We've got an order from a university robotics group for one walking robot, just the one this year. It's the tripod kind: three legs that change length, and a mass swinging round on top that tips it from foot to foot. With equal legs it should step on the spot, and with unequal legs it should travel in an arc. They'll use it for gait experiments, in runs of up to half an hour, indoors on carpet and smooth vinyl. Each leg has to change by at least 140 mm in no more than 15 s and hold its length with the power off. Between runs they want to turn the unbalance down by hand to 40 % of full or less. They also want to add up to 0.5 kg to the swinging mass.

It parks under a bench with 550 mm of clear height and a 1.4 m square of floor. It has to fit however the legs and the swinging part were left. One person carries it, so keep it under 5.5 kg without the extra mass. Power comes down a tether from their 12 V, 10 A bench supply. Count on 11 V at the robot and stay within 100 W. Their latching stop button stays on the bench; when it's hit, everything must stand still within 4 s. Their wireless computer rides on board: 80 x 20 mm, holes at 73 x 13 mm, 5 V, 2 W, 802.11b.

I'd like parts and bought items to stay under €3,000. We're a small prototype machining shop, so no moulds or dies for a single robot, and one technician has to put it together and service it with hand tools.

## Design

**What makes it step**

The robot tips over the line between two feet. I expect 4.4 to 4.5 kg. The rotating mass must beat the body's weight at that line, and its side force must stay below what the feet can grip. Three cases follow: stepping with the light mass, stepping with 0.5 kg more, and landing with the whole weight on one foot.

**Leg angle**

The legs splay 47 degrees from the centre line. The feet then touch on a 465 mm radius, so the tipping line lies 232 mm from the centre. The arm turns 394 mm above the floor.

Both alternatives use legs of the same length:

- At 35 degrees the robot stands taller and tilts more when one leg is drawn in. Its highest point then reaches about 600 mm, which is too high for the bench.
- At 60 degrees the tipping line moves out to 276 mm and the arm drops to 278 mm. A step then needs a side force of 0.88 of the weight, and the feet would slide first.

At 47 degrees a step needs 0.51 of the weight, which rubber feet can hold at an assumed friction of 0.8.

**Arm, mass and speed**

The arm is a 12 mm square aluminium bar, 1,040 mm long, with 596 mm on the side of the mass and 444 mm of tail. The steel mass weighs 0.2 kg and sits at 531 mm. With the bar's longer side and the small parts, the unbalance is 0.146 kg m.

A foot lifts when that unbalance, times speed squared, times 0.394 m, reaches 4.5 x 9.81 x 0.232 less 1.43 N m for the overhanging mass. That is 12.4 rad/s, or 118 rpm. I set walking at 125 rpm, where the side force is 25 N, or 0.57 of the weight. From about 135 rpm I expect hopping, so the controller holds the rotor under 130.

A bar that ends at the hub would be simpler, but its own unbalance stays when the mass is slid in. Its lowest setting would be 48 % of full. With the tail it is 34 %. A wing screw holds the mass, and a bolt through the bar keeps it from flying off if the screw is left loose.

Between hub and mass the bar has no holes. I estimate 7 N m at its root in walking and 14 N m with the added mass. On a section modulus of 288 mm³ that is about 25 and 50 MPa. A saddle squeezes the bar into the hub's groove.

**Rotor drive and bearings**

I estimate that walking asks 0.55 N m, and 0.75 N m with the added mass. The 90:1 gear motor is rated at 0.82 N m at 169 rpm, and runs at 198 rpm unloaded. On 11 V it still reaches about 162 rpm at 0.55 N m. A 75:1 unit would be faster, but its rating falls to 0.68 N m, too little for the added mass.

The motor's 6 mm shaft carries torque only. A steel spindle in two 6903 bearings takes the arm's moment. That is about 23 N m at worst by estimate, or 1.4 kN on each bearing at 16.5 mm between centres. The arm's load turns with the rotor and so runs round the outer rings. They are therefore pressed into the drum, and the spindle slides into the inner ones.

The same load would make a loose drum creep. The drum measures 15.08 mm between its shoulders, against 15.00 mm for the leg blocks, so the apex bolts spring the plates onto it.

**Legs bought, frame made**

With 5 kg on one foot and a friction of 0.8, a leg must push 49 x (0.68 + 0.8 x 0.73) = 62 N. A catalogue actuator gives 200 N, 160 mm of stroke and 13 mm/s. Its self-locking screw holds the length without a brake. Making three screw drives for one robot would cost far more labour, so the legs are bought.

Each actuator lies on a folded brace. A strut runs from its gear case up to the apex. Two screws enter the tube from below and are driven through the brace's long slot, so nothing wraps round the tube. With the whole weight on one foot, the brace pulls on the deck with about 49 x 409 / 164 = 120 N.

The frame is aluminium and weighs about 1 kg. In steel of the same sizes it would add nearly 2 kg and break the mass limit. The braces are 5052, which takes the 137 degree fold at a 4 mm inside radius. The other frame pieces are 6061.

**Making one of each**

Plates, struts, braces, deck and keeper are laser-cut, then drilled, tapped or milled as their holes need. Drum, spacers, spindle, hub and rod shoes are turned. Leg blocks, arm clamp and weight are milled, and the arm is sawn bar. Box and lid are printed in nylon powder, which needs no mould and lets the radio through.

**Leads, power and stopping**

Nothing electrical turns, so there is no slip ring. Leg and sensor cables plug in through windows in the box, and the lid stays shut. The tether is tied to the right brace, and its cores end in a screw terminal strip with slack under the deck.

At rated load the rotor takes 2.4 A and the legs 4.5 A. With the computer that is about 85 W. The bench button, a toggle switch, the motor's thermal switch and the controller all sit in one relay loop. When it opens, the legs lose power and the rotor motor is laid on a 2.2 ohm resistor.

**Order of assembly and service**

1. Bearings go into the warmed drum. Drum and blocks go between the apex plates.
2. Spindle, circlip, gear motor and hub follow.
3. Each leg is built on its brace and strut, then screwed to its block on two dowels.
4. The finished electronics deck slides in on top of the braces and is screwed from below.
5. Plugs and tether go in, and the legs and stop loop are tried before the arm is fitted.

A leg lifts off its dowels only with the deck out of the way. So the plugs, the strip's outer leads and nine deck screws come out first, and then four strut screws.

**Check against the brief**

- Stepping on the spot and in an arc: to be tested. The band from 118 to 135 rpm is narrow, so speed is set on the real floor. Grip on carpet and vinyl must be measured: under 0.57, the feet need softer rubber.
- Half-hour runs: to be tested. The estimated 0.55 N m is within the motor's 0.82. The 0.75 with the added mass is too close to call, so its heating must be calculated, and the actuators' duty cycle asked for.
- Leg change: met, 160 mm in 12.3 s at the rated 200 N, against 140 mm in 15 s. On 11 V it takes about 13.4 s, and a leg needs about 62 N.
- Holding without power: met by the self-locking screw.
- Unbalance: met, 34 % against 40 %, with the added mass taken off.
- 0.5 kg added: to be tested, at about 66 rpm. The controller must slow toward 60 rpm with one leg in and toward 50 with two, or landings may overload the rotor bearings. Added mass must come off before the weight is pushed fully inward, since the keeper's screw heads pass less than 3 mm over the struts' upper ends.
- Bench height: met. It is 427 mm level and 480 mm at worst, with one leg in, under 550.
- Floor square: met. The arm sweeps 1,195 mm of the 1,400.
- Mass: met by estimate, 4.4 to 4.5 kg against 5.5.
- Supply: met at rated load, about 85 W, and the rotor keeps its speed on 11 V. Starting is to be tested: at their current limits the four drives take 3 x 1.9 + 3.5 = 9.2 A, or 110 W, so the controller must not start them together.
- Stop within 4 s: to be tested. I estimate under 3 s with the light mass. With 0.5 kg more the inertia is 2.4 times as large, and with a leg in gravity turns the arm with about 0.7 N m. That case has to be worked out; the rotor may need a holding brake.
- Computer: met. It sits on four posts at its own holes, and the converter's 5 V, 1 A covers its 2 W.
- Cost: not costed. Bought actuators, laser-cut plate and a printed box serve it. The parts must be priced against €3,000 before ordering.
- No moulds or dies: met.
- One technician with hand tools: to be tested on the first build.

Weak spots:

- A step bends the actuator rod by about 10 N m at its collar, so the unit must have a guided rod and its maker must agree.
- The fixing holes must be matched to the actuator that is ordered.
- The brace at its lower tube screw is the frame's tightest place, at an estimated 170 MPa against a yield of 193. A drop test should settle single blows, but not fatigue, where 5052-H32 endures only about 117 MPa. Sum that up at the screw hole before release, and thicken the 3 mm brace if it fails.
- The strut joint holds 27 N m by friction, and walking asks up to 21.

design.py (build123d, millimetres) builds the pieces and their assembly, and ends with product, the parts list, where each made piece names the folder of its shop programs. Its other words: bodies: what moves as one, the first standing still; joins: how the copies of a body hold; joints: a tree, each at 0 in the pose drawn; stops: copies that meet at the end of a range; cables: drawn only; order: each copy with the way it comes from, and how far; show: about six seconds of the product at work; yearly: how many are made in a year; spec: the ratings, loads, sizes and flows of such a product; drives: what moves each axis; tools: tool points with their payload; tolerances: datums, sizes and fits that matter, by piece. Part 1 of 2:

FILE: design.py
"""A walker with three telescoping legs, tipped from foot to foot by a rotating reaction mass."""

import math

from build123d import *


# Layout
LEG_BEARINGS = (210, 330, 90)  # left, right and rear leg
LEG_ANGLE = 47  # from the centre line
APEX = 447  # height at which the leg axes meet
CASE_AT = 205  # down each leg to the gear case's seat
ARM_BEARING = 164.5
STROKE = 160
LEAD_IN = 0.5
PITCH = {2.5: 0.45, 3: 0.5, 4: 0.7, 5: 0.8, 6: 1}  # metric coarse threads
CORE = {3: 2.5, 4: 3.3, 5: 4.2, 6: 5}
CLEAR = {2.5: 2.9, 3: 3.4, 4: 4.5, 5: 5.5}
SINK = {3: 6.8, 4: 9.1, 5: 11.3}  # countersinks for ISO 10642
HEAD_WELL = 6  # counterbore for ISO 4762 M3
EASE = 0.3  # chamfer on small pieces
DOWEL = (3, 10)  # ISO 2338 m6
DOWEL_TIGHT = DOWEL[0] - 0.02  # reamed
DOWEL_SLIP = DOWEL[0] + 0.03  # reamed

# Apex frame
LOWER_AT = 353
PLATE_T = 5
WINDOW_H = 15
TOP_AT = LOWER_AT + PLATE_T + WINDOW_H
PLATE_TO_LEG = 40
PLATE_TO_WINDOW = 31
PLATE_CORNER = 3
BLOCK_W = 28
BLOCK_IN = 25
BLOCK_BOLT_R = 33.5
BLOCK_BOLT_SIDE = 8.5
BLOCK_DOWEL_R = (28.5, 36.5)
BLOCK_DOWEL_HOLE = 7  # deep
BLOCK_END = 97  # along the leg from the gear case's seat
BLOCK_DROP = 9
BLOCK_TAP = 8.2
STRUT_ROWS = (101.5, 115.5)  # along the leg from the gear case's seat: a dowel between two screws in each
STRUT_SCREW_SIDE = 9.5  # four M4 this far to each side of the middle hold 27 N m by friction, and walking asks 9 to 21
STRUT_SCREWS = [(z, side * STRUT_SCREW_SIDE) for z in STRUT_ROWS for side in (-1, 1)]
STRUT_DOWEL_OUT = 4.5
STRUT_DOWEL_SLOT = 4  # long: the upper dowel only clocks the strut

# Rotor bearings and spindle
ROTOR_BEARING = (17, 30, 7)  # 6903
DRUM_SEAT_D = ROTOR_BEARING[1] - 0.02  # the arm's load runs round the outer rings, so they sit tight, and the spindle slides in
DRUM_SEAT_BAND = (-0.008, 0.013)  # makes it 30 N7
DRUM_D = 41
DRUM_NIP = 0.04  # each shoulder stands this proud of the blocks: the apex bolts spring the plates onto the drum, so that it neither rocks nor creeps
NIP_BAND = 0.02  # each way, on the drum's length between its shoulders and on the blocks' height
DRUM_PILOT_D = 35
PILOT_PLAY = 0.04
DRUM_BORE_L = 23.5
DRUM_SUNK = 2  # the lower bearing stands this deep in the lower plate
DRUM_FOOT = DRUM_SUNK - 0.2
DRUM_LIP = 1.5
DRUM_H = DRUM_BORE_L - DRUM_SUNK + DRUM_LIP  # above the lower plate
LIP_D = 27  # abutment of the outer rings
BEARINGS_AT = LOWER_AT + PLATE_T - DRUM_SUNK
SPACER_L = DRUM_BORE_L - 2 * ROTOR_BEARING[2]
OUTER_SPACER = (29.9, LIP_D)  # outside, bore
INNER_SPACER = (20.5, 17.1)
CIRCLIP_GROOVE_W = 1.1  # DIN 471 17 x 1
SPINDLE_NOSE = 1.2
SPINDLE_SEAT_L = SPINDLE_NOSE + CIRCLIP_GROOVE_W + 0.1 + DRUM_BORE_L
SPINDLE_AT = BEARINGS_AT + DRUM_BORE_L - SPINDLE_SEAT_L
SPINDLE_COLLAR_D = INNER_SPACER[0]
SPINDLE_COLLAR_L = 2.5
FLANGE_D = 37
FLANGE_T = 3
SPINDLE_L = SPINDLE_SEAT_L + SPINDLE_COLLAR_L + FLANGE_T
SPINDLE_RELIEF_D = 7
SPINDLE_DRIVE_L = 15
D_SHAFT = 6  # D shaft of the gear motor
D_FLAT = 2.5  # axis to flat
D_PLAY = 0.02

# Rotor gear motor
GEARBOX_W = 48
GEARBOX_H = 12
GEARBOX_PLATE_W = 58
GEARBOX_PLATE_T = 6
GEARBOX_HOLES = 38
GEARBOX_RING = (LIP_D - 0.06, 20, 1.5)  # centring ring: outside, bore, high
ROTOR_MOTOR_D = 28
ROTOR_MOTOR_L = 38  # 380 can
ROTOR_ENCODER_L = 9
ROTOR_SHAFT_L = 15
THERMAL_SWITCH = (7, 3.5, 15)  # wide, thick, long: on the back of the can
THERMAL_SWITCH_AT = LOWER_AT - GEARBOX_H - GEARBOX_PLATE_T - ROTOR_MOTOR_L / 2
TIE = (2.5, 1)  # wide, thick
TIE_HEAD = (4.6, 3.6)  # square, high
TIE_GRIP = 0.04

# Hub, arm and reaction mass
HUB_D = 58
HUB_H = 11.5
HUB_RECESS = 5.5
HUB_AT = SPINDLE_AT + SPINDLE_L - HUB_RECESS
HUB_EDGE = 2
HUB_GROOVE = 3
HUB_SCREW_R = 14
HUB_SCREW_ANGLES = (45, 135, 225, 315)
HEAD_RECESS = 3.2
INDEX_R = 25
INDEX_BEARING = 30
INDEX_L = 10
MAGNET = (4, 2)
MAGNET_PLAY = 0.05
ARM_W = 12  # undrilled from the hub to the weight: walking bends its root by 25 MPa each way, and by 50 with the payload
ARM_GROOVE_W = ARM_W + 0.2
ARM_REACH = 596
ARM_TAIL = 444
ARM_AT = HUB_AT + HUB_H - HUB_GROOVE
ARM_BOLTS = (40, 21)  # four, beside the bar
ARM_PIN_AT = -23  # in the lightly loaded tail; the arm seats only with its mass where the index magnet says
ARM_PIN_OUT = 4
ARM_CLAMP = (82, 16, 13.5)  # long, wide at its ends, high
ARM_CLAMP_EARS = (50, 30)  # long, wide
ARM_CLAMP_GAP = 0.5  # over the hub, so that the bolts squeeze the bar
ARM_CLAMP_GROOVE = ARM_W - HUB_GROOVE - ARM_CLAMP_GAP
RETAINING_BOLT_AT = 574
WASHER = (4.3, 9, 0.8)
TIP_CAP_L = 15
TIP_CAP_WALL = 0.8
TIP_CAP_GRIP = 0.4
WEIGHT = (66, 24, 18)
WEIGHT_AT = 531
WEIGHT_WINDOW = (32, 6.5)
WING_AT = 10
KEEPER_T = 6
KEEPER_SCREWS = (52, 18)
KEEPER_TAP = 5.5
PAYLOAD_HOLES = 24  # two M5 under the keeper take further mass

# Leg actuator, a bought unit; z runs up the leg from the gear case's seat, x points outward
TUBE_D = 28
TUBE_L = 225
TUBE_SOLE = 10  # wide: the flat along the extruded tube's underside
TUBE_FIXINGS = (-70, -100)  # two M4 in that flat
TUBE_TAP = 6
ROD_D = 12
ROD_BORE = ROD_D + 0.1
ROD_INSIDE = 60  # stays in tube and collar at full stroke
ROD_TAP = 10  # M5 in its end
COLLAR_D = 30
COLLAR_T = 6
COLLAR_THREAD = (22, 1, 10)  # across, pitch, long: screwed into the tube
WIPER = (15, 1.2)  # across, and how far its lip stands out
MOTOR_D = 36
MOTOR_L = 44
MOTOR_AT = 33
MOTOR_SEAM = 11
MOTOR_SCREWS = [(MOTOR_AT, side * 12.5) for side in (-1, 1)]  # two M3 from inside the gear case
MOTOR_SEAT = 4  # of gear case under their heads
MOTOR_TAP = 5
MOTOR_BOSS = (13, 4)  # across and long: its rear bearing, which the cover is pressed on
COVER_D = 38
COVER_H = 14
COVER_BORE = MOTOR_BOSS[0] - 0.04
CASE_W = 40
CASE_H = 17
CASE_ROUND_AT = 31
CASE_CORNER = 3
MOUNT_Z = 5  # two M4 in the gear case's inner side
MOUNT_SIDE = 10.5
MOUNT_TAP = 7.2
GASKET_T = 1
CAP_AT = CASE_H + GASKET_T
CAP_H = 20
CAP_ROUND_AT = 22
CAP_SCREWS = [(x, y) for x in (-10.5, CAP_ROUND_AT) for y in (-16.5, 16.5)]
CAP_SCREW_RECESS = (5, 2.7)
CAP_TAP = 8
ACTUATOR_SCREWS = [(2.5, 25, CAP_AT + CAP_H - CAP_SCREW_RECESS[1], CAP_SCREWS), (3, 8, MOTOR_SEAT, MOTOR_SCREWS)]  # thread, length, seat, places
CAP_DIMPLES = [(13, 7, 0.6), (27, 10, 1.2)]  # x, across, deep
GLAND_ANGLE = -70
GLAND_D = 6.5
GLAND_H = 10
GLAND_SUNK = 3
GLAND_Z = 13
LEG_CABLE_D = 4.6

# Feet
FOOT_D = 22
FOOT_L = 25
FOOT_END = -441
FOOT_ROUND = 4
FOOT_SOCKET = 19
SHOE_D = 16  # spreads the landings over the foot's floor
SHOE_FLOOR = 5
SHOE_ROUND = 1.5
SHOE_BORE = ROD_D + 0.1
SHOE_AT = FOOT_END + FOOT_L - FOOT_SOCKET
FOOT_BORE = SHOE_D - 0.8
ROD_END = SHOE_AT + SHOE_FLOOR
ROD_L = ROD_INSIDE - TUBE_L - COLLAR_T - ROD_END

# Braces, struts and deck
BRACE_W = 48
BRACE_T = 3
BRACE_AT = 201
BRACE_BEND_R = 4
BRACE_IN = 17
BRACE_CORNER = 4
BRACE_SLOT = (62, 210, 14)  # from, to, wide
BRACE_SCREWS = [(25, 0), (48, -15), (48, 15)]
BED_END = 42  # along the leg from the gear case's seat
STRUT_W = 20
STRUT_T = 5
STRUT_END = 121.5
STRUT_PADDLE = (-2, 36, 32)  # from, to, wide
STRUT_TAPER = 12
SPLICE_Z = 29
SPLICE_SIDE = 9
DECK_T = 6
DECK_AT = BRACE_AT + BRACE_T
DECK = [(-62, -56), (62, -56), (62, 32), (24, 58), (-24, 58), (-62, 32)]
DECK_CORNER = 6
DECK_WINDOWS = [(0, -30), (-27, 17), (27, 17)]
DECK_WINDOW_D = 26

# Electronics box
BOX = (132, 70, 29)
BOX_AT = DECK_AT + DECK_T
BOX_CORNER = 4
BOX_WALL = 2.5
BOX_FLOOR = 2
BOX_BOSS_D = 8.4
LID_H = 11
LID_ROOF = 2
LID_SCREWS = (121, 59)
LID_LIP = (1.2, 2, 0.3)  # thick, deep, play
INSERT = (4, 6)
TOGGLE_AT = (6, 0)
TOGGLE_CASE = (13.2, 7.9, 9.7)
TOGGLE_BUSH = (6, 9)
TOGGLE_TAGS = (-4.7, 0)
TOGGLE_PIVOT = 6.9
TOGGLE_THROW = 25
TERMINAL_AT = (6, -45.5)
TERMINAL_WIRE_Z = 3.9
TERMINAL_SEAT = 7.4
TERMINAL_FIXING = 50
USED_POLES = (4, 5, 6, 7, 8, 9)  # 12 V, 0 V, stop loop, rotor motor
WIRE_WAY_D = 3

# Inside the box
PCB_T = 1.6
MOTOR_BOARD = (63, -26, 28)  # half its length, front and rear edge
MOTOR_BOARD_CHAMFER = 12  # clears the bosses
MOTOR_BOARD_Y = 4
MOTOR_BOARD_HOLES = (100, 44)
BOARD_POST_L = 5
MOTOR_BOARD_AT = BOX_AT + BOX_FLOOR + BOARD_POST_L
COMPUTER = (80, 20)
COMPUTER_AT = (0, 15.5)
COMPUTER_HEADER = -27
COMPUTER_HOLES = (73, 13)
COMPUTER_POST_L = 12
PLUG_PITCH = 2  # JST PH
PLUG = (4.5, 6, 8)  # header's width and height, height with the plug
SIGNAL_PLUG_AT = (-48, 12)
SWITCH_PLUG_AT = (17, -4)
SERVICE_LOOP = (57, 13, 5)  # of the toggle's leads under the lid: x of its end, to each side, below the roof
SOCKET_PITCH = 3  # Micro-Fit 3.0, two rows, at the board's edge behind a window
SOCKET = (3.65, 9.9, 7.4)  # width beyond its contacts' pitches, deep, high
SOCKET_MOUTH = (3.2, 6.3, 5.6)  # narrower than the socket, deep, high
SOCKET_PLUG = (2.8, 7.7, 8.3)  # narrower than the socket, long outside it, high
SOCKET_RAMP = (1.4, 2.4, 1.4)
LATCH = (3.4, 5, 1)  # wide, reach over the socket, thick
LATCH_BITE = 0.6
SOCKET_WINDOW = (1.2, -1, 11)  # wider than the plug, sill and lintel from the board's top
LEG_SOCKETS = [(-24, MOTOR_BOARD[2], 0), (MOTOR_BOARD[0], -6, -90), (24, MOTOR_BOARD[2], 0)]  # x, y, turn
SENSOR_SOCKETS = [(7.5, MOTOR_BOARD[2], 0), (-7.5, MOTOR_BOARD[2], 0)]  # index switch; rotor motor's encoder and thermal switch
LEG_WAYS, SENSOR_WAYS = 8, 6
SOCKET_PEG = (3, 4.6)  # its hole, and how far behind the face
LEG_SOCKET_PEGS = 4.7  # apart; a sensor socket has one
SCREW_TERMINAL_Y = -20.5
SCREW_TERMINAL_PITCH = 5

# Tether, its tie and the leads
TETHER_D = 12  # four cores, filled round and sheathed
TETHER_TIE_AT = 85  # out along the right brace
TETHER_TIE = (4.8, 1.3)  # wide, thick
TETHER_TIE_HEAD = (7.9, 5.6, 8)  # wide, high, long
TETHER_SQUEEZE = 0.5  # of the sheath under the tie
TETHER_SIDE = (TETHER_D - BRACE_W) / 2  # it lies under the brace's front rail, flush with its edge
TETHER_STUB = 10  # of sheath, inward from the tie
WRAP_D = 2
WRAP_PITCH = 12
WRAP_FROM = 128  # along the tether from the end of its sheath
TAPE = (13, 18)  # across and long, where the wrap begins
BEND = 3.1  # least radius of a lead, in its diameters

# Catalogue parts
EXTERNAL_CIRCLIP_T = 1  # ring thickness
EXTERNAL_CIRCLIP_LUG = 3.8  # height of the lugs, across the ring
EXTERNAL_CIRCLIP_B = 2.3  # ring's width opposite the gap
EXTERNAL_CIRCLIP_HOLE = 1.7  # plier holes
EXTERNAL_CIRCLIP_WIDE = 3.4  # width of a lug, along the ring
EXTERNAL_CIRCLIP_GROOVE = 16.2  # groove diameter
EXTERNAL_CIRCLIP_GAP = 3.3  # gap between the lugs, fitted
TERMINAL_STRIP_POLES = 12  # poles
TERMINAL_STRIP_PITCH = 10  # pitch
TERMINAL_STRIP_L = 119  # length
TERMINAL_STRIP_W = 19  # width, along the wires
TERMINAL_STRIP_H = 15.5  # height
TERMINAL_STRIP_HOLE = 3.2  # fixing hole between poles
TERMINAL_STRIP_TUBE = 5.4  # brass tube diameter
TERMINAL_STRIP_BORE = 3.5  # wire hole
TERMINAL_STRIP_SCREW = 3  # clamp screw thread
TERMINAL_STRIP_HEAD = 4.8  # clamp screw's head, slotted, held in its shaft
TERMINAL_STRIP_SY = 4.8  # screws from the middle, along the wires

UP = (Align.CENTER, Align.CENTER, Align.MIN)
DOWN = (Align.CENTER, Align.CENTER, Align.MAX)
SIN, COS = math.sin(math.radians(LEG_ANGLE)), math.cos(math.radians(LEG_ANGLE))
BED = -TUBE_D / 2  # the face of the brace that the actuator lies on
STRUT_SEAT = BED - BRACE_T - STRUT_T
BRACE_BEND = 90 + LEG_ANGLE


def polar(radius, angle, centre=(0, 0)):
    return centre[0] + radius * math.cos(math.radians(angle)), centre[1] + radius * math.sin(math.radians(angle))


def bearing_of(start, end):
    return math.degrees(math.atan2(end[1] - start[1], end[0] - start[0]))


def turned(point, angle):
    return polar(math.hypot(*point), angle + bearing_of((0, 0), point))


def grid(size, centre=(0, 0)):
    return [(centre[0] + i * size[0] / 2, centre[1] + j * size[1] / 2) for i in (-1, 1) for j in (-1, 1)]


def beside_leg(x, z):
    """Radius and height of a point that lies x outward of a leg's axis and z up it."""
    return (CASE_AT - z) * SIN + x * COS, APEX - (CASE_AT - z) * COS + x * SIN


def along_leg(x, height):
    """How far up the leg the line x outward of its axis reaches that height."""
    return CASE_AT - (APEX + x * SIN - height) / COS


def facing(point, normal):
    return Plane(point, z_dir=normal).location


def leg_plane(base):
    """A leg's axes, seen from a point on the centre line at that height."""
    radius, height = beside_leg(0, 0)
    return Plane((radius, 0, height - base), x_dir=(COS, 0, SIN), z_dir=(-SIN, 0, COS))


GLAND_XY = polar(CASE_W / 2, GLAND_ANGLE, (CASE_ROUND_AT, 0))
CASE_GLAND = Pos(*GLAND_XY, GLAND_Z) * Rot(0, 0, GLAND_ANGLE)  # x points out along the cable
BLOCK_BOLTS = [turned((BLOCK_BOLT_R, side * BLOCK_BOLT_SIDE), bearing) for bearing in LEG_BEARINGS for side in (-1, 1)]
BLOCK_DOWELS = [polar(radius, bearing) for bearing in LEG_BEARINGS for radius in BLOCK_DOWEL_R]
DECK_SCREWS = [turned(point, bearing) for bearing in LEG_BEARINGS for point in BRACE_SCREWS]
BOARD_POSTS = grid(MOTOR_BOARD_HOLES, (0, MOTOR_BOARD_Y))
TERMINAL_SCREWS = [(TERMINAL_AT[0] + side * TERMINAL_FIXING, TERMINAL_AT[1]) for side in (-1, 1)]
POLES = [TERMINAL_AT[0] + (pole - (TERMINAL_STRIP_POLES - 1) / 2) * TERMINAL_STRIP_PITCH for pole in USED_POLES]
BEND_SETBACK = (BRACE_BEND_R + BRACE_T) * math.tan(math.radians(BRACE_BEND / 2))
BRACE_OUT = beside_leg(BED, along_leg(BED, BRACE_AT))[0] - BEND_SETBACK
BED_START = along_leg(BED, BRACE_AT) + BEND_SETBACK


# Shapes that several pieces share


def drilled(d, depth):
    """A drilled hole down from z = 0, with the drill's point below its depth."""
    with BuildPart(mode=Mode.PRIVATE) as hole:
        Cylinder(d / 2, depth, align=DOWN)
        with Locations((0, 0, -depth)):
            Cone(0, d / 2, 0.3 * d, align=DOWN)
    return hole.part


def under_tap(m):
    """How far the drill goes past the thread."""
    return round(2 * PITCH[m], 1)


def tapped(m, depth):
    with BuildPart(mode=Mode.PRIVATE) as hole:
        add(drilled(CORE[m], depth + under_tap(m)))
        Cylinder(m / 2, depth, align=DOWN)
    return hole.part


def lead_in(d, size=LEAD_IN):
    """The chamfer at the mouth of a bore that goes down from z = 0."""
    return Solid.make_cone(d / 2 - size, d / 2 + size, 2 * size, Plane.XY.offset(-2 * size))


def rim(part, z, d):
    return part.edges().filter_by(GeomType.CIRCLE).filter_by(lambda e: abs(e.radius - d / 2) < 1e-3 and abs(e.arc_center.Z - z) < 1e-3)


def d_profile(play=0):
    with BuildSketch(mode=Mode.PRIVATE) as profile:
        Circle(D_SHAFT / 2 + play)
        with Locations((0, D_FLAT + play)):
            Rectangle(D_SHAFT, D_SHAFT, align=(Align.CENTER, Align.MIN), mode=Mode.SUBTRACT)
    return profile.sketch


def rounded_polygon(points, radius):
    with BuildSketch(mode=Mode.PRIVATE) as outline:
        Polygon(*points, align=None)
        fillet(outline.vertices(), radius)
    return outline.sketch


def rounded_rectangle(size, radius):
    with BuildSketch(mode=Mode.PRIVATE) as outline:
        RectangleRounded(*size, radius)
    return outline.sketch


# Apex


def plate_outline():
    with BuildSketch(mode=Mode.PRIVATE) as outline:
        RegularPolygon(PLATE_TO_LEG, 3, major_radius=False, rotation=LEG_BEARINGS[0] + 60)
        RegularPolygon(PLATE_TO_WINDOW, 3, major_radius=False, rotation=LEG_BEARINGS[0], mode=Mode.INTERSECT)
        fillet(outline.vertices(), PLATE_CORNER)
    return outline.sketch


def make_lower_plate():
    with BuildPart() as plate:
        extrude(plate_outline(), amount=PLATE_T)
        with Locations((0, 0, PLATE_T)):
            CounterBoreHole(LIP_D / 2, DRUM_PILOT_D / 2, DRUM_SUNK)  # centres the gear motor below and the drum above
        chamfer(rim(plate, PLATE_T, DRUM_PILOT_D), LEAD_IN)
        with Locations(*BLOCK_BOLTS):
            Hole(4 / 2)
        with Locations(*BLOCK_DOWELS):
            Hole(DOWEL_TIGHT / 2)
        with GridLocations(GEARBOX_HOLES, GEARBOX_HOLES, 2, 2):
            Hole(3 / 2)
    return plate.part


def make_top_plate():
    with BuildPart() as plate:
        extrude(plate_outline(), amount=PLATE_T)
        Hole(DRUM_PILOT_D / 2)
        chamfer(rim(plate, 0, DRUM_PILOT_D), LEAD_IN)
        with Locations(*[(*point, PLATE_T) for point in BLOCK_BOLTS]):
            CounterSinkHole(CLEAR[4] / 2, SINK[4] / 2, counter_sink_angle=90)
        with Locations(polar(INDEX_R, INDEX_BEARING)):
            Hole(4 / 2)  # M4 for the index switch
    return plate.part


def block_outline():
    base = LOWER_AT + PLATE_T
    slope = [beside_leg(STRUT_SEAT, z) for z in (along_leg(STRUT_SEAT, TOP_AT), BLOCK_END)]
    heel = slope[1][0] - (slope[1][1] - base + BLOCK_DROP) * COS / SIN
    with BuildSketch(mode=Mode.PRIVATE) as outline:
        Polygon((BLOCK_IN, 0), (PLATE_TO_LEG + 2, 0), (PLATE_TO_LEG + 2 + 0.6 * BLOCK_DROP, -BLOCK_DROP), (heel, -BLOCK_DROP), *[(r, h - base) for r, h in slope[::-1]], (BLOCK_IN, WINDOW_H), align=None)
        fillet([v for group in (outline.vertices().group_by(Axis.X)[0], outline.vertices().group_by(Axis.X)[-1]) for v in group], 1)
        fillet(outline.vertices().filter_by(lambda v: PLATE_TO_LEG < v.X < heel + 1 and v.Y < 1), 3.2)
    return outline.sketch


def make_leg_block():
    leg = leg_plane(LOWER_AT + PLATE_T)
    with BuildPart() as block:
        extrude(Plane.XZ * block_outline(), amount=BLOCK_W / 2, both=True)
        with Locations(*[leg.location * facing((STRUT_SEAT, y, z), (1, 0, 0)) for z, y in STRUT_SCREWS]):
            add(tapped(4, BLOCK_TAP), mode=Mode.SUBTRACT)
        with Locations(*[leg.location * facing((STRUT_SEAT, 0, z), (1, 0, 0)) for z in STRUT_ROWS]):
            add(drilled(DOWEL_TIGHT, BLOCK_DOWEL_HOLE), mode=Mode.SUBTRACT)
            add(lead_in(DOWEL_TIGHT, EASE), mode=Mode.SUBTRACT)
        with Locations((BLOCK_BOLT_R, -BLOCK_BOLT_SIDE), (BLOCK_BOLT_R, BLOCK_BOLT_SIDE)):
            Hole(CLEAR[4] / 2)
        with Locations(*[facing((radius, 0, 0), (0, 0, -1)) for radius in BLOCK_DOWEL_R]):
            add(drilled(DOWEL_SLIP, BLOCK_DOWEL_HOLE), mode=Mode.SUBTRACT)
            add(lead_in(DOWEL_SLIP, EASE), mode=Mode.SUBTRACT)
    return block.part


def make_bearing_drum():
    pilot = DRUM_PILOT_D - PILOT_PLAY
    with BuildPart() as drum:
        with Locations((0, 0, -DRUM_NIP)):
            Cylinder(DRUM_D / 2, WINDOW_H + 2 * DRUM_NIP, align=UP)
        with Locations((0, 0, -DRUM_FOOT)):
            Cylinder(pilot / 2, DRUM_FOOT + DRUM_H, align=UP)
        Hole(LIP_D / 2)
        with Locations((0, 0, -DRUM_SUNK)):
            Cylinder(DRUM_SEAT_D / 2, DRUM_BORE_L, align=UP, mode=Mode.SUBTRACT)  # seat of two 6903 bearings
        chamfer(rim(drum, -DRUM_FOOT, DRUM_SEAT_D) + rim(drum, -DRUM_FOOT, pilot) + rim(drum, DRUM_H, pilot) + rim(drum, -DRUM_NIP, DRUM_D) + rim(drum, WINDOW_H + DRUM_NIP, DRUM_D), LEAD_IN)
    return drum.part


def spacer(outside, bore):
    with BuildPart() as ring:
        Cylinder(outside / 2, SPACER_L, align=UP)
        chamfer(rim(ring, SPACER_L, outside), EASE)
        Hole(bore / 2)
    return ring.part


def make_outer_spacer():
    return spacer(*OUTER_SPACER)


def make_inner_spacer():
    return spacer(*INNER_SPACER)


def make_spindle():
    seat, flange = ROTOR_BEARING[0], FLANGE_D - PILOT_PLAY
    with BuildPart() as spindle:
        Cylinder(seat / 2, SPINDLE_SEAT_L, align=UP)
        with Locations((0, 0, SPINDLE_SEAT_L)):
            Cylinder(SPINDLE_COLLAR_D / 2, SPINDLE_COLLAR_L, align=UP)
        with Locations((0, 0, SPINDLE_L)):
            Cylinder(flange / 2, FLANGE_T, align=DOWN)
        chamfer(rim(spindle, 0, seat) + rim(spindle, SPINDLE_L, flange), EASE)
        with Locations((0, 0, SPINDLE_NOSE)):
            Cylinder(seat / 2, CIRCLIP_GROOVE_W, align=UP, mode=Mode.SUBTRACT)
            Cylinder(EXTERNAL_CIRCLIP_GROOVE / 2, CIRCLIP_GROOVE_W, align=UP)
        extrude(d_profile(D_PLAY), amount=SPINDLE_L, mode=Mode.SUBTRACT)
        with Locations((0, 0, SPINDLE_DRIVE_L)):
            Cylinder(SPINDLE_RELIEF_D / 2, SPINDLE_L, align=UP, mode=Mode.SUBTRACT)
        with Locations(Rot(180, 0, 0)):
            add(lead_in(D_SHAFT), mode=Mode.SUBTRACT)
        with Locations(*[polar(HUB_SCREW_R, angle) for angle in HUB_SCREW_ANGLES]):
            Hole(3 / 2)
    return spindle.part


# Rotor


def make_rotor_hub():
    with BuildPart() as hub:
        Cylinder(HUB_D / 2, HUB_H, align=UP)
        chamfer(rim(hub, HUB_H, HUB_D), HUB_EDGE)
        Cylinder(FLANGE_D / 2, HUB_RECESS, align=UP, mode=Mode.SUBTRACT)
        chamfer(rim(hub, 0, FLANGE_D) + rim(hub, 0, HUB_D), LEAD_IN)
        with Locations((0, 0, HUB_H)):
            Box(HUB_D + 2, ARM_GROOVE_W, HUB_GROOVE, align=DOWN, mode=Mode.SUBTRACT)
        with Locations(*[(*polar(HUB_SCREW_R, angle), HUB_H) for angle in HUB_SCREW_ANGLES]):
            CounterBoreHole(CLEAR[3] / 2, HEAD_WELL / 2, HEAD_RECESS)
        with GridLocations(*ARM_BOLTS, 2, 2):
            Hole(4 / 2)
        with Locations((ARM_PIN_AT, 0)):
            Hole(DOWEL_SLIP / 2)
        with Locations(facing((0, INDEX_R, 0), (0, 0, -1))):
            add(drilled(MAGNET[0] + MAGNET_PLAY, MAGNET[1]), mode=Mode.SUBTRACT)
    return hub.part


def make_arm():
    with BuildPart() as arm:
        with Locations((-ARM_TAIL, 0)):
            Box(ARM_TAIL + ARM_REACH, ARM_W, ARM_W, align=(Align.MIN, Align.CENTER, Align.MIN))
        with Locations((RETAINING_BOLT_AT, 0)):
            Hole(CLEAR[4] / 2)
        with Locations((ARM_PIN_AT, 0)):
            Hole(DOWEL_TIGHT / 2)
    return arm.part


def arm_clamp_outline():
    (length, width, _), (ears_l, ears_w) = ARM_CLAMP, ARM_CLAMP_EARS
    side = [(length / 2, width / 2), (ears_l / 2, ears_w / 2), (-ears_l / 2, ears_w / 2), (-length / 2, width / 2)]
    return rounded_polygon(side + [(-x, -y) for x, y in side], 1.5)


def make_arm_clamp():
    length, _, height = ARM_CLAMP
    with BuildPart() as clamp:
        extrude(arm_clamp_outline(), amount=height)
        chamfer(clamp.edges().group_by(Axis.Z)[-1], LEAD_IN)
        Box(length, ARM_GROOVE_W, ARM_CLAMP_GROOVE, align=UP, mode=Mode.SUBTRACT)
        with GridLocations(*ARM_BOLTS, 2, 2):
            Hole(CLEAR[4] / 2)
    return clamp.part


def weight_outline():
    return rounded_rectangle(WEIGHT[:2], 3)


def weight_window():
    with BuildSketch(Plane.XZ, mode=Mode.PRIVATE) as window:
        with Locations((0, ARM_W / 2 + 1)):
            SlotOverall(*WEIGHT_WINDOW)
    return window.sketch


def make_weight():
    length, width, height = WEIGHT
    with BuildPart() as weight:
        extrude(weight_outline(), amount=height)
        chamfer(weight.edges().group_by(Axis.Z)[-1], 1)
        Box(length, ARM_GROOVE_W, ARM_GROOVE_W, align=UP, mode=Mode.SUBTRACT)
        extrude(weight_window(), amount=width, both=True, mode=Mode.SUBTRACT)
        with Locations((WING_AT, 0, height)):
            Hole(6 / 2)
        with Locations(*[facing((*point, 0), (0, 0, -1)) for point in grid(KEEPER_SCREWS)]):
            add(tapped(3, KEEPER_TAP), mode=Mode.SUBTRACT)
    return weight.part


def make_keeper():
    with BuildPart() as keeper:
        extrude(weight_outline(), amount=KEEPER_T)
        with GridLocations(*KEEPER_SCREWS, 2, 2):
            Hole(CLEAR[3] / 2)
        with GridLocations(PAYLOAD_HOLES, 0, 2, 1):
            Hole(5 / 2)
    return keeper.part


# Leg frame


def strut_outline():
    start, end, width = STRUT_PADDLE
    side = [(start, width / 2), (end, width / 2), (end + STRUT_TAPER, STRUT_W / 2), (BLOCK_END - STRUT_TAPER, STRUT_W / 2), (BLOCK_END, BLOCK_W / 2), (STRUT_END, BLOCK_W / 2)]
    return rounded_polygon([(x, -y) for x, y in side] + side[::-1], 3)


def strut_dowel_slot():
    with BuildSketch(mode=Mode.PRIVATE) as slot:
        with Locations((STRUT_ROWS[1], 0)):
            SlotOverall(STRUT_DOWEL_SLOT, DOWEL_SLIP)
    return slot.sketch


def make_strut():
    with BuildPart() as strut:
        extrude(strut_outline(), amount=STRUT_T)
        with Locations((MOUNT_Z, -MOUNT_SIDE), (MOUNT_Z, MOUNT_SIDE), *STRUT_SCREWS):
            Hole(CLEAR[4] / 2)
        with Locations((STRUT_ROWS[0], 0)):
            Hole(DOWEL_SLIP / 2)
        extrude(strut_dowel_slot(), amount=STRUT_T, mode=Mode.SUBTRACT)
        chamfer(strut.edges().group_by(Axis.Z)[-1].filter_by(lambda e: e.center().X > BLOCK_END and abs(e.center().Y) < DOWEL[0] and e.length < 4 * DOWEL[0]), EASE)
        with Locations((SPLICE_Z, -SPLICE_SIDE), (SPLICE_Z, SPLICE_SIDE)):
            Hole(3 / 2)
    return strut.part


def make_brace():
    leg, middle = leg_plane(BRACE_AT), BRACE_BEND_R + BRACE_T / 2
    tip = leg.from_local_coords((BED - BRACE_T / 2, 0, BED_END))
    with BuildPart() as brace:
        with BuildLine(Plane.XZ) as path:
            Line((BRACE_IN, BRACE_T / 2), (BRACE_OUT, BRACE_T / 2))
            CenterArc((BRACE_OUT, BRACE_BEND_R + BRACE_T), middle, -90, BRACE_BEND)
            Line(polar(middle, BRACE_BEND - 90, (BRACE_OUT, BRACE_BEND_R + BRACE_T)), (tip.X, tip.Z))
        with BuildSketch(Plane.YZ.offset(BRACE_IN)):
            Rectangle(BRACE_W, BRACE_T, align=(Align.CENTER, Align.MIN))
        sweep(path=path.line)
        fillet(brace.edges().filter_by(lambda e: abs(e.length - BRACE_T) < 1e-3 and (e.center().X < BRACE_IN + 1 or e.center().Z > tip.Z - 1)), BRACE_CORNER)
        with BuildSketch():
            with Locations(((BRACE_SLOT[0] + BRACE_SLOT[1]) / 2, 0)):
                SlotOverall(BRACE_SLOT[1] - BRACE_SLOT[0], BRACE_SLOT[2])
            with Locations(*BRACE_SCREWS):
                Circle(CLEAR[4] / 2)
        extrude(amount=BRACE_T, mode=Mode.SUBTRACT)
        for side in (-1, 1):
            with Locations(leg.location * facing((BED, side * MOUNT_SIDE, MOUNT_Z), (1, 0, 0))):
                Hole(CLEAR[4] / 2, BRACE_T)
            with Locations(leg.location * facing((BED, side * SPLICE_SIDE, SPLICE_Z), (1, 0, 0))):
                CounterSinkHole(CLEAR[3] / 2, SINK[3] / 2, BRACE_T, 90)
        with Locations(*[leg.location * facing((BED, 0, z), (1, 0, 0)) for z in TUBE_FIXINGS]):
            Hole(CLEAR[4] / 2, BRACE_T)
    return brace.part


def make_deck():
    with BuildPart() as deck:
        extrude(rounded_polygon(DECK, DECK_CORNER), amount=DECK_T)
        with Locations(*DECK_WINDOWS):
            Hole(DECK_WINDOW_D / 2)
        with Locations(*DECK_SCREWS):
            Hole(4 / 2)
        with Locations(*BOARD_POSTS, *TERMINAL_SCREWS):
            Hole(3 / 2)
    return deck.part


def make_rod_shoe():
    with BuildPart() as shoe:
        Cylinder(SHOE_D / 2, FOOT_SOCKET, align=UP)
        fillet(rim(shoe, 0, SHOE_D), SHOE_ROUND)
        with Locations((0, 0, FOOT_SOCKET)):
            Hole(SHOE_BORE / 2, FOOT_SOCKET - SHOE_FLOOR)
        chamfer(rim(shoe, FOOT_SOCKET, SHOE_BORE) + rim(shoe, FOOT_SOCKET, SHOE_D), EASE)
        with Locations(Rot(180, 0, 0)):
            CounterSinkHole(CLEAR[5] / 2, SINK[5] / 2, counter_sink_angle=90)
    return shoe.part


# Board and box


def make_motor_board():
    half, front, rear = MOTOR_BOARD
    side = [(half, front), (half, rear - MOTOR_BOARD_CHAMFER), (half - MOTOR_BOARD_CHAMFER, rear)]
    with BuildPart() as board:
        with BuildSketch():
            Polygon(*side, *[(-x, y) for x, y in side[::-1]], align=None)
            with GridLocations(*MOTOR_BOARD_HOLES, 2, 2):
                Circle(3.2 / 2, mode=Mode.SUBTRACT)
            with Locations(*grid(COMPUTER_HOLES, COMPUTER_AT)):
                Circle(2.7 / 2, mode=Mode.SUBTRACT)
            for sockets, pegs in ((LEG_SOCKETS, (-LEG_SOCKET_PEGS / 2, LEG_SOCKET_PEGS / 2)), (SENSOR_SOCKETS, (0,))):
                with Locations(*[place * Pos(x, -SOCKET_PEG[1]) for place in socket_places(sockets) for x in pegs]):
                    Circle(SOCKET_PEG[0] / 2, mode=Mode.SUBTRACT)
        extrude(amount=PCB_T)
    return board.part


def socket_width(ways):
    return ways / 2 * SOCKET_PITCH + SOCKET[0]


def socket_places(sockets):
    """On the motor board's top, in the middle of each socket's face; y points out of the box."""
    return [Pos(x, y) * Rot(0, 0, turn) for x, y, turn in sockets]


def box_room(inset=0):
    """The inside of box and lid, between the corner bosses."""
    with BuildSketch(mode=Mode.PRIVATE) as room:
        Rectangle(BOX[0] - 2 * (BOX_WALL + inset), BOX[1] - 2 * (BOX_WALL + inset))
        with GridLocations(*LID_SCREWS, 2, 2):
            Circle(BOX_BOSS_D / 2 + inset, mode=Mode.SUBTRACT)
        with GridLocations(LID_SCREWS[0] + BOX_BOSS_D, LID_SCREWS[1] + BOX_BOSS_D, 2, 2):
            Rectangle(BOX_BOSS_D, BOX_BOSS_D, mode=Mode.SUBTRACT)
    return room.sketch


def make_box():
    (length, width, height), (play, sill, lintel) = BOX, SOCKET_WINDOW
    with BuildPart() as box:
        with BuildSketch():
            RectangleRounded(length, width, BOX_CORNER)
        extrude(amount=height)
        extrude(Pos(0, 0, BOX_FLOOR) * box_room(), amount=height, mode=Mode.SUBTRACT)
        with Locations(*[(*point, height) for point in grid(LID_SCREWS)]):
            Hole(INSERT[0] / 2, INSERT[1] + 1.5)
        with Locations(*BOARD_POSTS):
            Hole(CLEAR[3] / 2)
        for sockets, ways in ((LEG_SOCKETS, LEG_WAYS), (SENSOR_SOCKETS, SENSOR_WAYS)):
            with Locations(*[Pos(0, MOTOR_BOARD_Y, MOTOR_BOARD_AT + PCB_T - BOX_AT + sill) * place for place in socket_places(sockets)]):
                Box(socket_width(ways) - SOCKET_PLUG[0] + play, 2 * BOX_WALL, lintel - sill, align=(Align.CENTER, Align.MIN, Align.MIN), mode=Mode.SUBTRACT)  # windows for the plugs
        with Locations(*[facing((x, -width / 2, TERMINAL_WIRE_Z), (0, -1, 0)) for x in POLES]):
            Hole(WIRE_WAY_D / 2, BOX_WALL)
    return box.part


def make_lid():
    lip, depth, play = LID_LIP
    with BuildPart() as lid:
        with BuildSketch():
            RectangleRounded(*BOX[:2], BOX_CORNER)
        extrude(amount=LID_H)
        fillet(lid.edges().group_by(Axis.Z)[-1], 1.5)
        extrude(box_room(play), amount=-depth)
        extrude(Pos(0, 0, -depth) * box_room(play + lip), amount=depth + 2, mode=Mode.SUBTRACT)
        extrude(Pos(0, 0, 2) * box_room(), amount=LID_H - LID_ROOF - 2, mode=Mode.SUBTRACT)
        with GridLocations(*LID_SCREWS, 2, 2):
            Hole(CLEAR[3] / 2)
        with Locations(TOGGLE_AT):
            Hole(6.3 / 2)
    return lid.part


# Bought parts

HEADS = {
    "ISO4762": {2.5: (4.5, 2.5, 2), 3: (5.5, 3, 2.5), 4: (7, 4, 3)},
    "ISO7380": {2.5: (4.7, 1.4, 1.5), 3: (5.7, 1.65, 2), 4: (7.6, 2.2, 2.5)},
    "ISO10642": {3: (6.72, 1.86, 2), 4: (8.96, 2.48, 2.5), 5: (11.2, 3.1, 3)},
}
SCREWS = {
    "Apex bolt": ("ISO10642", 4, 25),
    "Gear motor screw": ("ISO4762", 3, 22),
    "Hub screw": ("ISO4762", 3, 6),
    "Arm bolt": ("ISO7380", 4, 25),
    "Keeper screw": ("ISO7380", 3, 10),
    "Retaining bolt": ("ISO4762", 4, 20),
    "Strut screw": ("ISO7380", 4, 12),
    "Splice screw": ("ISO10642", 3, 8),
    "Mount screw": ("ISO7380", 4, 14),
    "Tube screw": ("ISO7380", 4, 8),
    "Shoe screw": ("ISO10642", 5, 12),
    "Deck screw": ("ISO7380", 4, 8),
    "Motor board screw": ("ISO7380", 3, 5),
    "Computer screw": ("ISO7380", 2.5, 5),
    "Strip fixing screw": ("ISO7380", 3, 12),
    "Lid screw": ("ISO7380", 3, 16),
}


def make_screw(standard, m, length):
    head, height, key = HEADS[standard][m]
    top = 0 if standard == "ISO10642" else height
    with BuildPart() as screw:
        Cylinder(m / 2, length, align=DOWN)
        chamfer(screw.edges().group_by(Axis.Z)[0], 0.6 * PITCH[m])
        if standard == "ISO10642":
            Cone(m / 2, head / 2, height, align=DOWN)
        elif standard == "ISO4762":
            Cylinder(head / 2, height, align=UP)
            chamfer(screw.edges().group_by(Axis.Z)[-1], 0.08 * m)
        else:
            with BuildSketch(Plane.XZ):
                with BuildLine():
                    Polyline((0.7 * key, height), (0, height), (0, 0), (head / 2, 0), (head / 2, 0.15 * height))
                    RadiusArc((head / 2, 0.15 * height), (0.7 * key, height), -0.6 * head)
                make_face()
            revolve(axis=Axis.Z)
        with BuildSketch(Plane.XY.offset(top)):
            RegularPolygon(key / 2, 6, major_radius=False)
        extrude(amount=-0.55 * height, mode=Mode.SUBTRACT)
    return screw.part


def make_nut(m, flats, height, insert=0):
    with BuildPart() as nut:
        Cylinder(0.59 * flats, height, align=UP)
        chamfer(nut.edges().filter_by(GeomType.CIRCLE), 0.08 * flats)
        with BuildSketch():
            RegularPolygon(flats / 2, 6, major_radius=False)
        extrude(amount=height, mode=Mode.INTERSECT)
        Cylinder(0.46 * flats, height + insert, align=UP)
        Hole(m / 2)
    return nut.part


def make_ring(bore, outside, height):
    with BuildPart() as ring:
        Cylinder(outside / 2, height, align=UP)
        Hole(bore / 2)
    return ring.part


def make_dowel():
    with BuildPart() as dowel:
        Cylinder(DOWEL[0] / 2, DOWEL[1], align=UP)
        chamfer(dowel.edges().filter_by(GeomType.CIRCLE), EASE)
    return dowel.part


def make_insert():
    with BuildPart() as insert:
        Cylinder(INSERT[0] / 2, INSERT[1], align=DOWN)
        Hole(3 / 2)
    return insert.part


def make_magnet(d, height):
    with BuildPart() as magnet:
        Cylinder(d / 2, height, align=UP)
        chamfer(magnet.edges().filter_by(GeomType.CIRCLE), 0.15)
    return magnet.part


def make_bearing_ring(size, split, outer):
    """The inner ring, or the outer ring with its shields."""
    bore, outside, width = size
    with BuildPart() as ring:
        Cylinder((outside if outer else split) / 2, width, align=UP)
        Hole((split + 0.1 if outer else bore) / 2)
        chamfer(rim(ring, 0, outside if outer else bore) + rim(ring, width, outside if outer else bore), 0.3)
        if outer:
            with Locations((0, 0, 0), (0, 0, width)):
                Cylinder((split + outside) / 4, 0.6, mode=Mode.SUBTRACT)
    return ring.part


def make_standoff(m, flats, length, thread):
    with BuildPart() as standoff:
        with BuildSketch():
            RegularPolygon(flats / 2, 6, major_radius=False)
        extrude(amount=length)
        Cylinder(m / 2, 6, align=DOWN)
        chamfer(standoff.edges().group_by(Axis.Z)[0], 0.3)
        with Locations((0, 0, length)):
            Hole(m / 2, thread)
    return standoff.part


def make_wing_screw():
    with BuildPart() as screw:
        Cone(6.5, 5.5, 8, align=UP)
        for side in (-1, 1):
            with BuildSketch(Plane.XZ):
                with Locations((side * 11, 11.5)):
                    Circle(5.5)
                Polygon(*[(side * x, z) for x, z in ((2, 1.5), (5, 1.5), (14.5, 7.5), (7, 15), (2, 7))][::side], align=None)
            extrude(amount=1.4, both=True)
        Cylinder(6 / 2, 10, align=DOWN)
        chamfer(screw.edges().group_by(Axis.Z)[0], 0.6)
    return screw.part


def make_tip_cap():
    with BuildPart() as cap:
        Box(ARM_W + 2 * TIP_CAP_WALL, ARM_W + 2 * TIP_CAP_WALL, TIP_CAP_L, align=DOWN)
        fillet(cap.edges().filter_by_position(Axis.Z, -TIP_CAP_L + 1, 1), 1)
        with Locations((0, 0, -2 * TIP_CAP_WALL)):
            Box(ARM_W - TIP_CAP_GRIP, ARM_W - TIP_CAP_GRIP, TIP_CAP_L, align=DOWN, mode=Mode.SUBTRACT)
    return cap.part


def make_foot():
    with BuildPart() as foot:
        Cylinder(FOOT_D / 2, FOOT_L, align=UP)
        fillet(rim(foot, 0, FOOT_D), FOOT_ROUND)
        with Locations((0, 0, FOOT_L)):
            Cylinder(FOOT_BORE / 2, FOOT_SOCKET, align=DOWN, mode=Mode.SUBTRACT)
        chamfer(rim(foot, FOOT_L, FOOT_BORE), LEAD_IN)
        chamfer(rim(foot, FOOT_L, FOOT_D), 1)
    return foot.part


def case_outline(round_at):
    with BuildSketch(mode=Mode.PRIVATE) as outline:
        with BuildLine():
            Polyline((round_at, CASE_W / 2), (BED, CASE_W / 2), (BED, -CASE_W / 2), (round_at, -CASE_W / 2))
            CenterArc((round_at, 0), CASE_W / 2, -90, 180)
        make_face()
        fillet(outline.vertices().group_by(Axis.X)[0], CASE_CORNER)
    return outline.sketch


def make_gear_case():
    """The actuator's head."""
    with BuildPart() as case:
        extrude(case_outline(CASE_ROUND_AT), amount=CASE_H, dir=(0, 0, 1))
        chamfer(case.edges().group_by(Axis.Z)[0], LEAD_IN)
        with Locations(*[facing((BED, side * MOUNT_SIDE, MOUNT_Z), (-1, 0, 0)) for side in (-1, 1)]):
            add(tapped(4, MOUNT_TAP), mode=Mode.SUBTRACT)
        with Locations(CASE_GLAND * Rot(0, 90, 0)):
            Hole(GLAND_D / 2, GLAND_SUNK)
        with Locations(*level(CAP_SCREWS, CASE_H)):
            Hole(2.5 / 2, CAP_TAP)
        with Locations(*level(MOTOR_SCREWS, CASE_H)):
            CounterBoreHole(CLEAR[3] / 2, HEAD_WELL / 2, CASE_H - MOTOR_SEAT)
    return case.part


def make_gasket():
    with BuildPart() as gasket:
        extrude(Pos(0, 0, CASE_H) * case_outline(CAP_ROUND_AT), amount=GASKET_T, dir=(0, 0, 1))
        with Locations(*level(CAP_SCREWS, CAP_AT)):
            Hole(CLEAR[2.5] / 2)
    return gasket.part

def make_gear_cap():
    top, (recess, depth) = CAP_AT + CAP_H, CAP_SCREW_RECESS
    with BuildPart() as cap:
        extrude(Pos(0, 0, CAP_AT) * case_outline(CAP_ROUND_AT), amount=CAP_H, dir=(0, 0, 1))
        chamfer(cap.edges().group_by(Axis.Z)[-1], LEAD_IN)
        with Locations(*level(CAP_SCREWS, top)):
            CounterBoreHole(CLEAR[2.5] / 2, recess / 2, depth)
        for x, d, dimple in CAP_DIMPLES:
            with Locations((x, 0, top)):
                Hole(d / 2, dimple)
    return cap.part


def make_actuator_screws():
    with BuildPart() as screws:
        for m, length, seat, points in ACTUATOR_SCREWS:
            with Locations(*level(points, seat)):
                add(make_screw("ISO4762", m, length))
    return screws.part


def make_gland():
    with BuildPart() as gland:
        with Locations(CASE_GLAND * Rot(0, 90, 0)):
            Cylinder(GLAND_D / 2, GLAND_SUNK, align=DOWN)
            Cone(GLAND_D / 2, LEG_CABLE_D / 2 + 0.5, GLAND_H, align=UP)
            Hole(LEG_CABLE_D / 2)
    return gland.part


def make_leg_motor():
    with BuildPart() as motor:
        with Locations((MOTOR_AT, 0)):
            Cylinder(MOTOR_D / 2, MOTOR_L, align=DOWN)
        fillet(motor.edges().group_by(Axis.Z)[-1], 1.5)
        with Locations((MOTOR_AT, 0, -MOTOR_SEAM)):
            Torus(MOTOR_D / 2 + 0.2, 0.7, mode=Mode.SUBTRACT)  # seam of the front shield
        with Locations(*MOTOR_SCREWS):
            Hole(3 / 2, MOTOR_TAP)
        with Locations((MOTOR_AT, 0, -MOTOR_L)):
            Cylinder(MOTOR_BOSS[0] / 2, MOTOR_BOSS[1], align=DOWN)
    return motor.part


def make_motor_cover():
    with BuildPart() as cover:
        with Locations((MOTOR_AT, 0, -MOTOR_L)):
            Cylinder(COVER_D / 2, COVER_H, align=DOWN)
            Hole(COVER_BORE / 2, MOTOR_BOSS[1] + 1)
        chamfer(cover.edges().group_by(Axis.Z)[0], 1)
        with Locations((MOTOR_AT - MOTOR_D / 2, 0, -MOTOR_L)):
            Box(COVER_D, COVER_D, COVER_H, align=(Align.MAX, Align.CENTER, Align.MAX), mode=Mode.SUBTRACT)  # clears the tube
    return cover.part


def make_outer_tube():
    with BuildPart() as tube:
        with BuildSketch():
            Circle(TUBE_D / 2)
            Rectangle(TUBE_D / 2, TUBE_SOLE, align=(Align.MAX, Align.CENTER))
            Circle(ROD_BORE / 2, mode=Mode.SUBTRACT)
        extrude(amount=-TUBE_L)
        with Locations(*[facing((BED, 0, z), (-1, 0, 0)) for z in TUBE_FIXINGS]):
            Hole(4 / 2, TUBE_TAP)
        with Locations((0, 0, -TUBE_L)):
            Hole(COLLAR_THREAD[0] / 2, COLLAR_THREAD[2] + 1)
    return tube.part


def make_collar():
    lip, proud = WIPER
    with BuildPart() as collar:
        with Locations((0, 0, -TUBE_L)):
            Cylinder(COLLAR_D / 2, COLLAR_T, align=DOWN)
            Cylinder(COLLAR_THREAD[0] / 2, COLLAR_THREAD[2], align=UP)
        chamfer(rim(collar, -TUBE_L - COLLAR_T, COLLAR_D), 1)
        with Locations((0, 0, -TUBE_L - COLLAR_T)):
            Cone(ROD_D / 2 + 0.7, lip / 2, proud, align=DOWN)  # the wiper's lip
        Hole(ROD_BORE / 2)
    return collar.part


def make_rod():
    with BuildPart() as rod:
        with Locations((0, 0, ROD_END)):
            Cylinder(ROD_D / 2, ROD_L, align=UP)
        chamfer(rod.edges().filter_by(GeomType.CIRCLE), LEAD_IN)
        with Locations(facing((0, 0, ROD_END), (0, 0, -1))):
            add(tapped(5, ROD_TAP), mode=Mode.SUBTRACT)
    return rod.part


def make_rotor_gearbox():
    ring, bore, height = GEARBOX_RING
    with BuildPart() as gearbox:
        with BuildSketch():
            RectangleRounded(GEARBOX_W, GEARBOX_W, 5)
        extrude(amount=-GEARBOX_H)
        Cylinder(ring / 2, height, align=UP)
        chamfer(gearbox.edges().group_by(Axis.Z)[-1], LEAD_IN)
        Cylinder(bore / 2, height, align=UP, mode=Mode.SUBTRACT)
        Hole(D_SHAFT / 2 + 0.02)
        with GridLocations(GEARBOX_HOLES, GEARBOX_HOLES, 2, 2):
            Hole(CLEAR[3] / 2)
    return gearbox.part


def make_rotor_gearbox_plate():
    with BuildPart() as plate:
        with BuildSketch(Plane.XY.offset(-GEARBOX_H)):
            RectangleRounded(GEARBOX_PLATE_W, GEARBOX_PLATE_W, 5)
        extrude(amount=-GEARBOX_PLATE_T)
        chamfer(plate.edges().group_by(Axis.Z)[0], 1)
        with GridLocations(GEARBOX_HOLES, GEARBOX_HOLES, 2, 2):
            Hole(CLEAR[3] / 2)
    return plate.part


def make_rotor_motor():
    face = -GEARBOX_H - GEARBOX_PLATE_T
    with BuildPart() as motor:
        with Locations((0, 0, face)):
            Cylinder(ROTOR_MOTOR_D / 2, ROTOR_MOTOR_L + ROTOR_ENCODER_L, align=DOWN)
        fillet(motor.edges().group_by(Axis.Z)[0], 3)
        with Locations((0, 0, face - ROTOR_MOTOR_L)):
            Torus(ROTOR_MOTOR_D / 2 + 0.2, 0.7, mode=Mode.SUBTRACT)  # seam of the encoder's cap
    return motor.part


def make_rotor_shaft():
    with BuildPart() as shaft:
        with Locations((0, 0, ROTOR_SHAFT_L)):
            Cylinder(D_SHAFT / 2, ROTOR_SHAFT_L + GEARBOX_H - 0.1, align=DOWN)
        chamfer(shaft.edges().group_by(Axis.Z)[-1], 0.3)
        with Locations((0, D_FLAT, 0)):
            Box(D_SHAFT, D_SHAFT, ROTOR_SHAFT_L, align=(Align.CENTER, Align.MIN, Align.MIN), mode=Mode.SUBTRACT)
    return shaft.part


def thermal_switch_outline():
    width, thickness, _ = THERMAL_SWITCH
    return Pos(0, (ROTOR_MOTOR_D + thickness) / 2) * rounded_rectangle((width, thickness), 1)


def make_thermal_switch():
    with BuildPart() as switch:
        extrude(thermal_switch_outline(), amount=THERMAL_SWITCH[2] / 2, both=True)
    return switch.part


def make_motor_tie():
    """Drawn tight round the rotor motor and its thermal switch, with the tail cut off."""
    (width, thickness), (head, high) = TIE, TIE_HEAD
    radius, back, half = ROTOR_MOTOR_D / 2 - TIE_GRIP, ROTOR_MOTOR_D / 2 + THERMAL_SWITCH[1] - TIE_GRIP, THERMAL_SWITCH[0] / 2
    leaves = bearing_of((0, 0), (half, back)) - math.degrees(math.acos(radius / math.hypot(half, back)))
    with BuildSketch(mode=Mode.PRIVATE) as loop:
        with BuildLine():
            Polyline(polar(radius, leaves), (half, back), (-half, back), polar(radius, 180 - leaves))
            ThreePointArc(polar(radius, 180 - leaves), (0, -radius), polar(radius, leaves))
        make_face()
    with BuildPart() as tie:
        with BuildSketch():
            offset(loop.sketch, amount=thickness)
            add(loop.sketch, mode=Mode.SUBTRACT)
        extrude(amount=width / 2, both=True)
        with Locations((0, back + thickness / 2)):
            Box(head, high, head, align=(Align.CENTER, Align.MIN, Align.CENTER))
    return tie.part


def make_tether_tie():
    """Drawn tight through the brace's slot, round its front rail and the tether, with the tail cut off. The origin is on the tether's axis."""
    (width, thickness), (head_w, head_h, head_l) = TETHER_TIE, TETHER_TIE_HEAD
    radius, under = TETHER_D / 2 - TIE_GRIP, TETHER_D / 2 - TETHER_SQUEEZE
    rear, top = -BRACE_SLOT[2] / 2 - TETHER_SIDE - TIE_GRIP, under + BRACE_T - TIE_GRIP
    leaves = polar(radius, bearing_of((0, 0), (rear, under)) - math.degrees(math.acos(radius / math.hypot(rear, under))))
    with BuildSketch(mode=Mode.PRIVATE) as loop:
        with BuildLine():
            Polyline(leaves, (rear, under), (rear, top), (-radius, top), (-radius, 0))
            ThreePointArc((-radius, 0), (0, -radius), leaves)
        make_face()
    with BuildPart() as tie:
        with BuildSketch(Plane.YZ):
            offset(loop.sketch, amount=thickness)
            add(loop.sketch, mode=Mode.SUBTRACT)
        extrude(amount=width / 2, both=True)
        with BuildSketch(Plane.XZ.offset(radius)):
            with Locations((0, top + thickness - head_l / 2)):
                RectangleRounded(head_w, head_l, head_l / 5)
        extrude(amount=head_h)
    return tie.part


def make_index_switch():
    with BuildPart() as switch:
        Cylinder(4 / 2, INDEX_L, align=DOWN)
        chamfer(switch.edges().filter_by(GeomType.CIRCLE), 0.3)
    return switch.part


def make_plug(ways):
    """A keyed header with its plug."""
    width, header, height = PLUG
    length = (ways + 1) * PLUG_PITCH - 0.1
    with BuildPart() as plug:
        Box(length, width, header, align=UP)
        Box(length - 1.2, width - 1, height, align=UP)
        with Locations((0, -width / 2, header)):
            Box(length - 3.6, 1, 3.5, align=DOWN, mode=Mode.SUBTRACT)  # keyway
        with Locations(*[((way - (ways - 1) / 2) * PLUG_PITCH, 0, height) for way in range(ways)]):
            Box(1.4, 1.8, 1, align=DOWN, mode=Mode.SUBTRACT)
    return plug.part


def make_socket(ways):
    width, (_, depth, height) = socket_width(ways), SOCKET
    (less, mouth_l, mouth_h), (ramp_w, ramp_l, ramp_h) = SOCKET_MOUTH, SOCKET_RAMP
    with BuildPart() as socket:
        Box(width, depth, height, align=(Align.CENTER, Align.MAX, Align.MIN))
        with Locations((0, 0, height / 2)):
            Box(width - less, mouth_l, mouth_h, align=(Align.CENTER, Align.MAX, Align.CENTER), mode=Mode.SUBTRACT)
        with BuildSketch(Plane.YZ):
            Polygon((-ramp_l, height), (0, height), (-ramp_l, height + ramp_h), align=None)
        extrude(amount=ramp_w / 2, both=True)
    return socket.part


def make_latched_plug(ways):
    """Its latch hooks behind the socket's ramp, and is pressed from outside the box."""
    width, middle = socket_width(ways), SOCKET[2] / 2
    (less, length, height), (latch_w, reach, latch_t) = SOCKET_PLUG, LATCH
    hook, catch = SOCKET[2] + SOCKET_RAMP[2] - LATCH_BITE, -SOCKET_RAMP[1] - 0.05
    lever = SOCKET[2] + SOCKET_RAMP[2] + 0.2
    with BuildPart() as plug:
        with Locations((0, 0, middle)):
            Box(width - less, length, height, align=(Align.CENTER, Align.MIN, Align.CENTER))
            Box(width - SOCKET_MOUTH[0] - 0.1, SOCKET_MOUTH[1] - 0.1, SOCKET_MOUTH[2] - 0.1, align=(Align.CENTER, Align.MAX, Align.CENTER))
        with BuildSketch(Plane.YZ):
            Polygon((-reach, lever + latch_t), (-reach, lever), (catch - 1, hook), (catch, hook), (catch, lever), (length, lever), (length, lever + latch_t), align=None)
            with Locations((length / 3, middle)):
                Rectangle(latch_t, lever - middle, align=(Align.CENTER, Align.MIN))
        extrude(amount=latch_w / 2, both=True)
    return plug.part


def make_computer():
    with BuildPart() as computer:
        with BuildSketch():
            RectangleRounded(*COMPUTER, 2)
            with GridLocations(*COMPUTER_HOLES, 2, 2):
                Circle(2.7 / 2, mode=Mode.SUBTRACT)
        extrude(amount=PCB_T)
        for x, size in ((COMPUTER_HEADER, (6, 10, 4)), (-12, (14, 14, 1.5)), (2, (9, 13, 1.2)), (17, (16, 15, 2.4))):  # header, processor, memory, radio
            with Locations((x, 0, PCB_T)):
                Box(*size, align=UP)
    return computer.part


def make_external_circlip_ring():
    inner = EXTERNAL_CIRCLIP_GROOVE / 2  # it sits on the groove's floor
    across = EXTERNAL_CIRCLIP_GAP / 2 + EXTERNAL_CIRCLIP_WIDE / 2  # from the middle to a plier hole
    with BuildPart() as ring:
        with BuildSketch() as flat:
            with Locations((0, 0.2 * EXTERNAL_CIRCLIP_B)):
                Circle(inner + 0.8 * EXTERNAL_CIRCLIP_B)  # off centre: the ring thins towards its lugs
            with Locations((-across, -0.6 * inner), (across, -0.6 * inner)):
                Rectangle(EXTERNAL_CIRCLIP_WIDE, inner + EXTERNAL_CIRCLIP_LUG, align=(Align.CENTER, Align.MAX))
            Circle(inner + EXTERNAL_CIRCLIP_LUG, mode=Mode.INTERSECT)
            Circle(inner, mode=Mode.SUBTRACT)
            Rectangle(EXTERNAL_CIRCLIP_GAP, inner + 2 * EXTERNAL_CIRCLIP_LUG, align=(Align.CENTER, Align.MAX), mode=Mode.SUBTRACT)
            fillet(flat.vertices(), 0.15 * EXTERNAL_CIRCLIP_B)
            down = math.sqrt((inner + EXTERNAL_CIRCLIP_LUG - EXTERNAL_CIRCLIP_HOLE) ** 2 - across**2)
            with Locations((-across, -down), (across, -down)):
                Circle(EXTERNAL_CIRCLIP_HOLE / 2, mode=Mode.SUBTRACT)  # for the pliers
        extrude(amount=EXTERNAL_CIRCLIP_T)
    return ring.part


def make_toggle_switch():
    with BuildPart() as switch:
        Box(*TOGGLE_CASE, align=DOWN)
        with Locations(*[(x, 0, -TOGGLE_CASE[2]) for x in TOGGLE_TAGS]):
            Box(0.8, 2, 4.2, align=DOWN)
        Cylinder(TOGGLE_BUSH[0] / 2, TOGGLE_BUSH[1], align=UP)
        with Locations((0, 0, TOGGLE_BUSH[1])):
            Hole(2.2, TOGGLE_BUSH[1] / 2)
    return switch.part


def make_toggle_lever():
    with BuildPart() as lever:
        with Locations(Location((0, 0, TOGGLE_PIVOT), (0, -TOGGLE_THROW / 2, 0))):
            Sphere(2.16)
            Cone(1, 1.5, 11, align=UP)
            with Locations((0, 0, 11)):
                Sphere(1.52)
    return lever.part
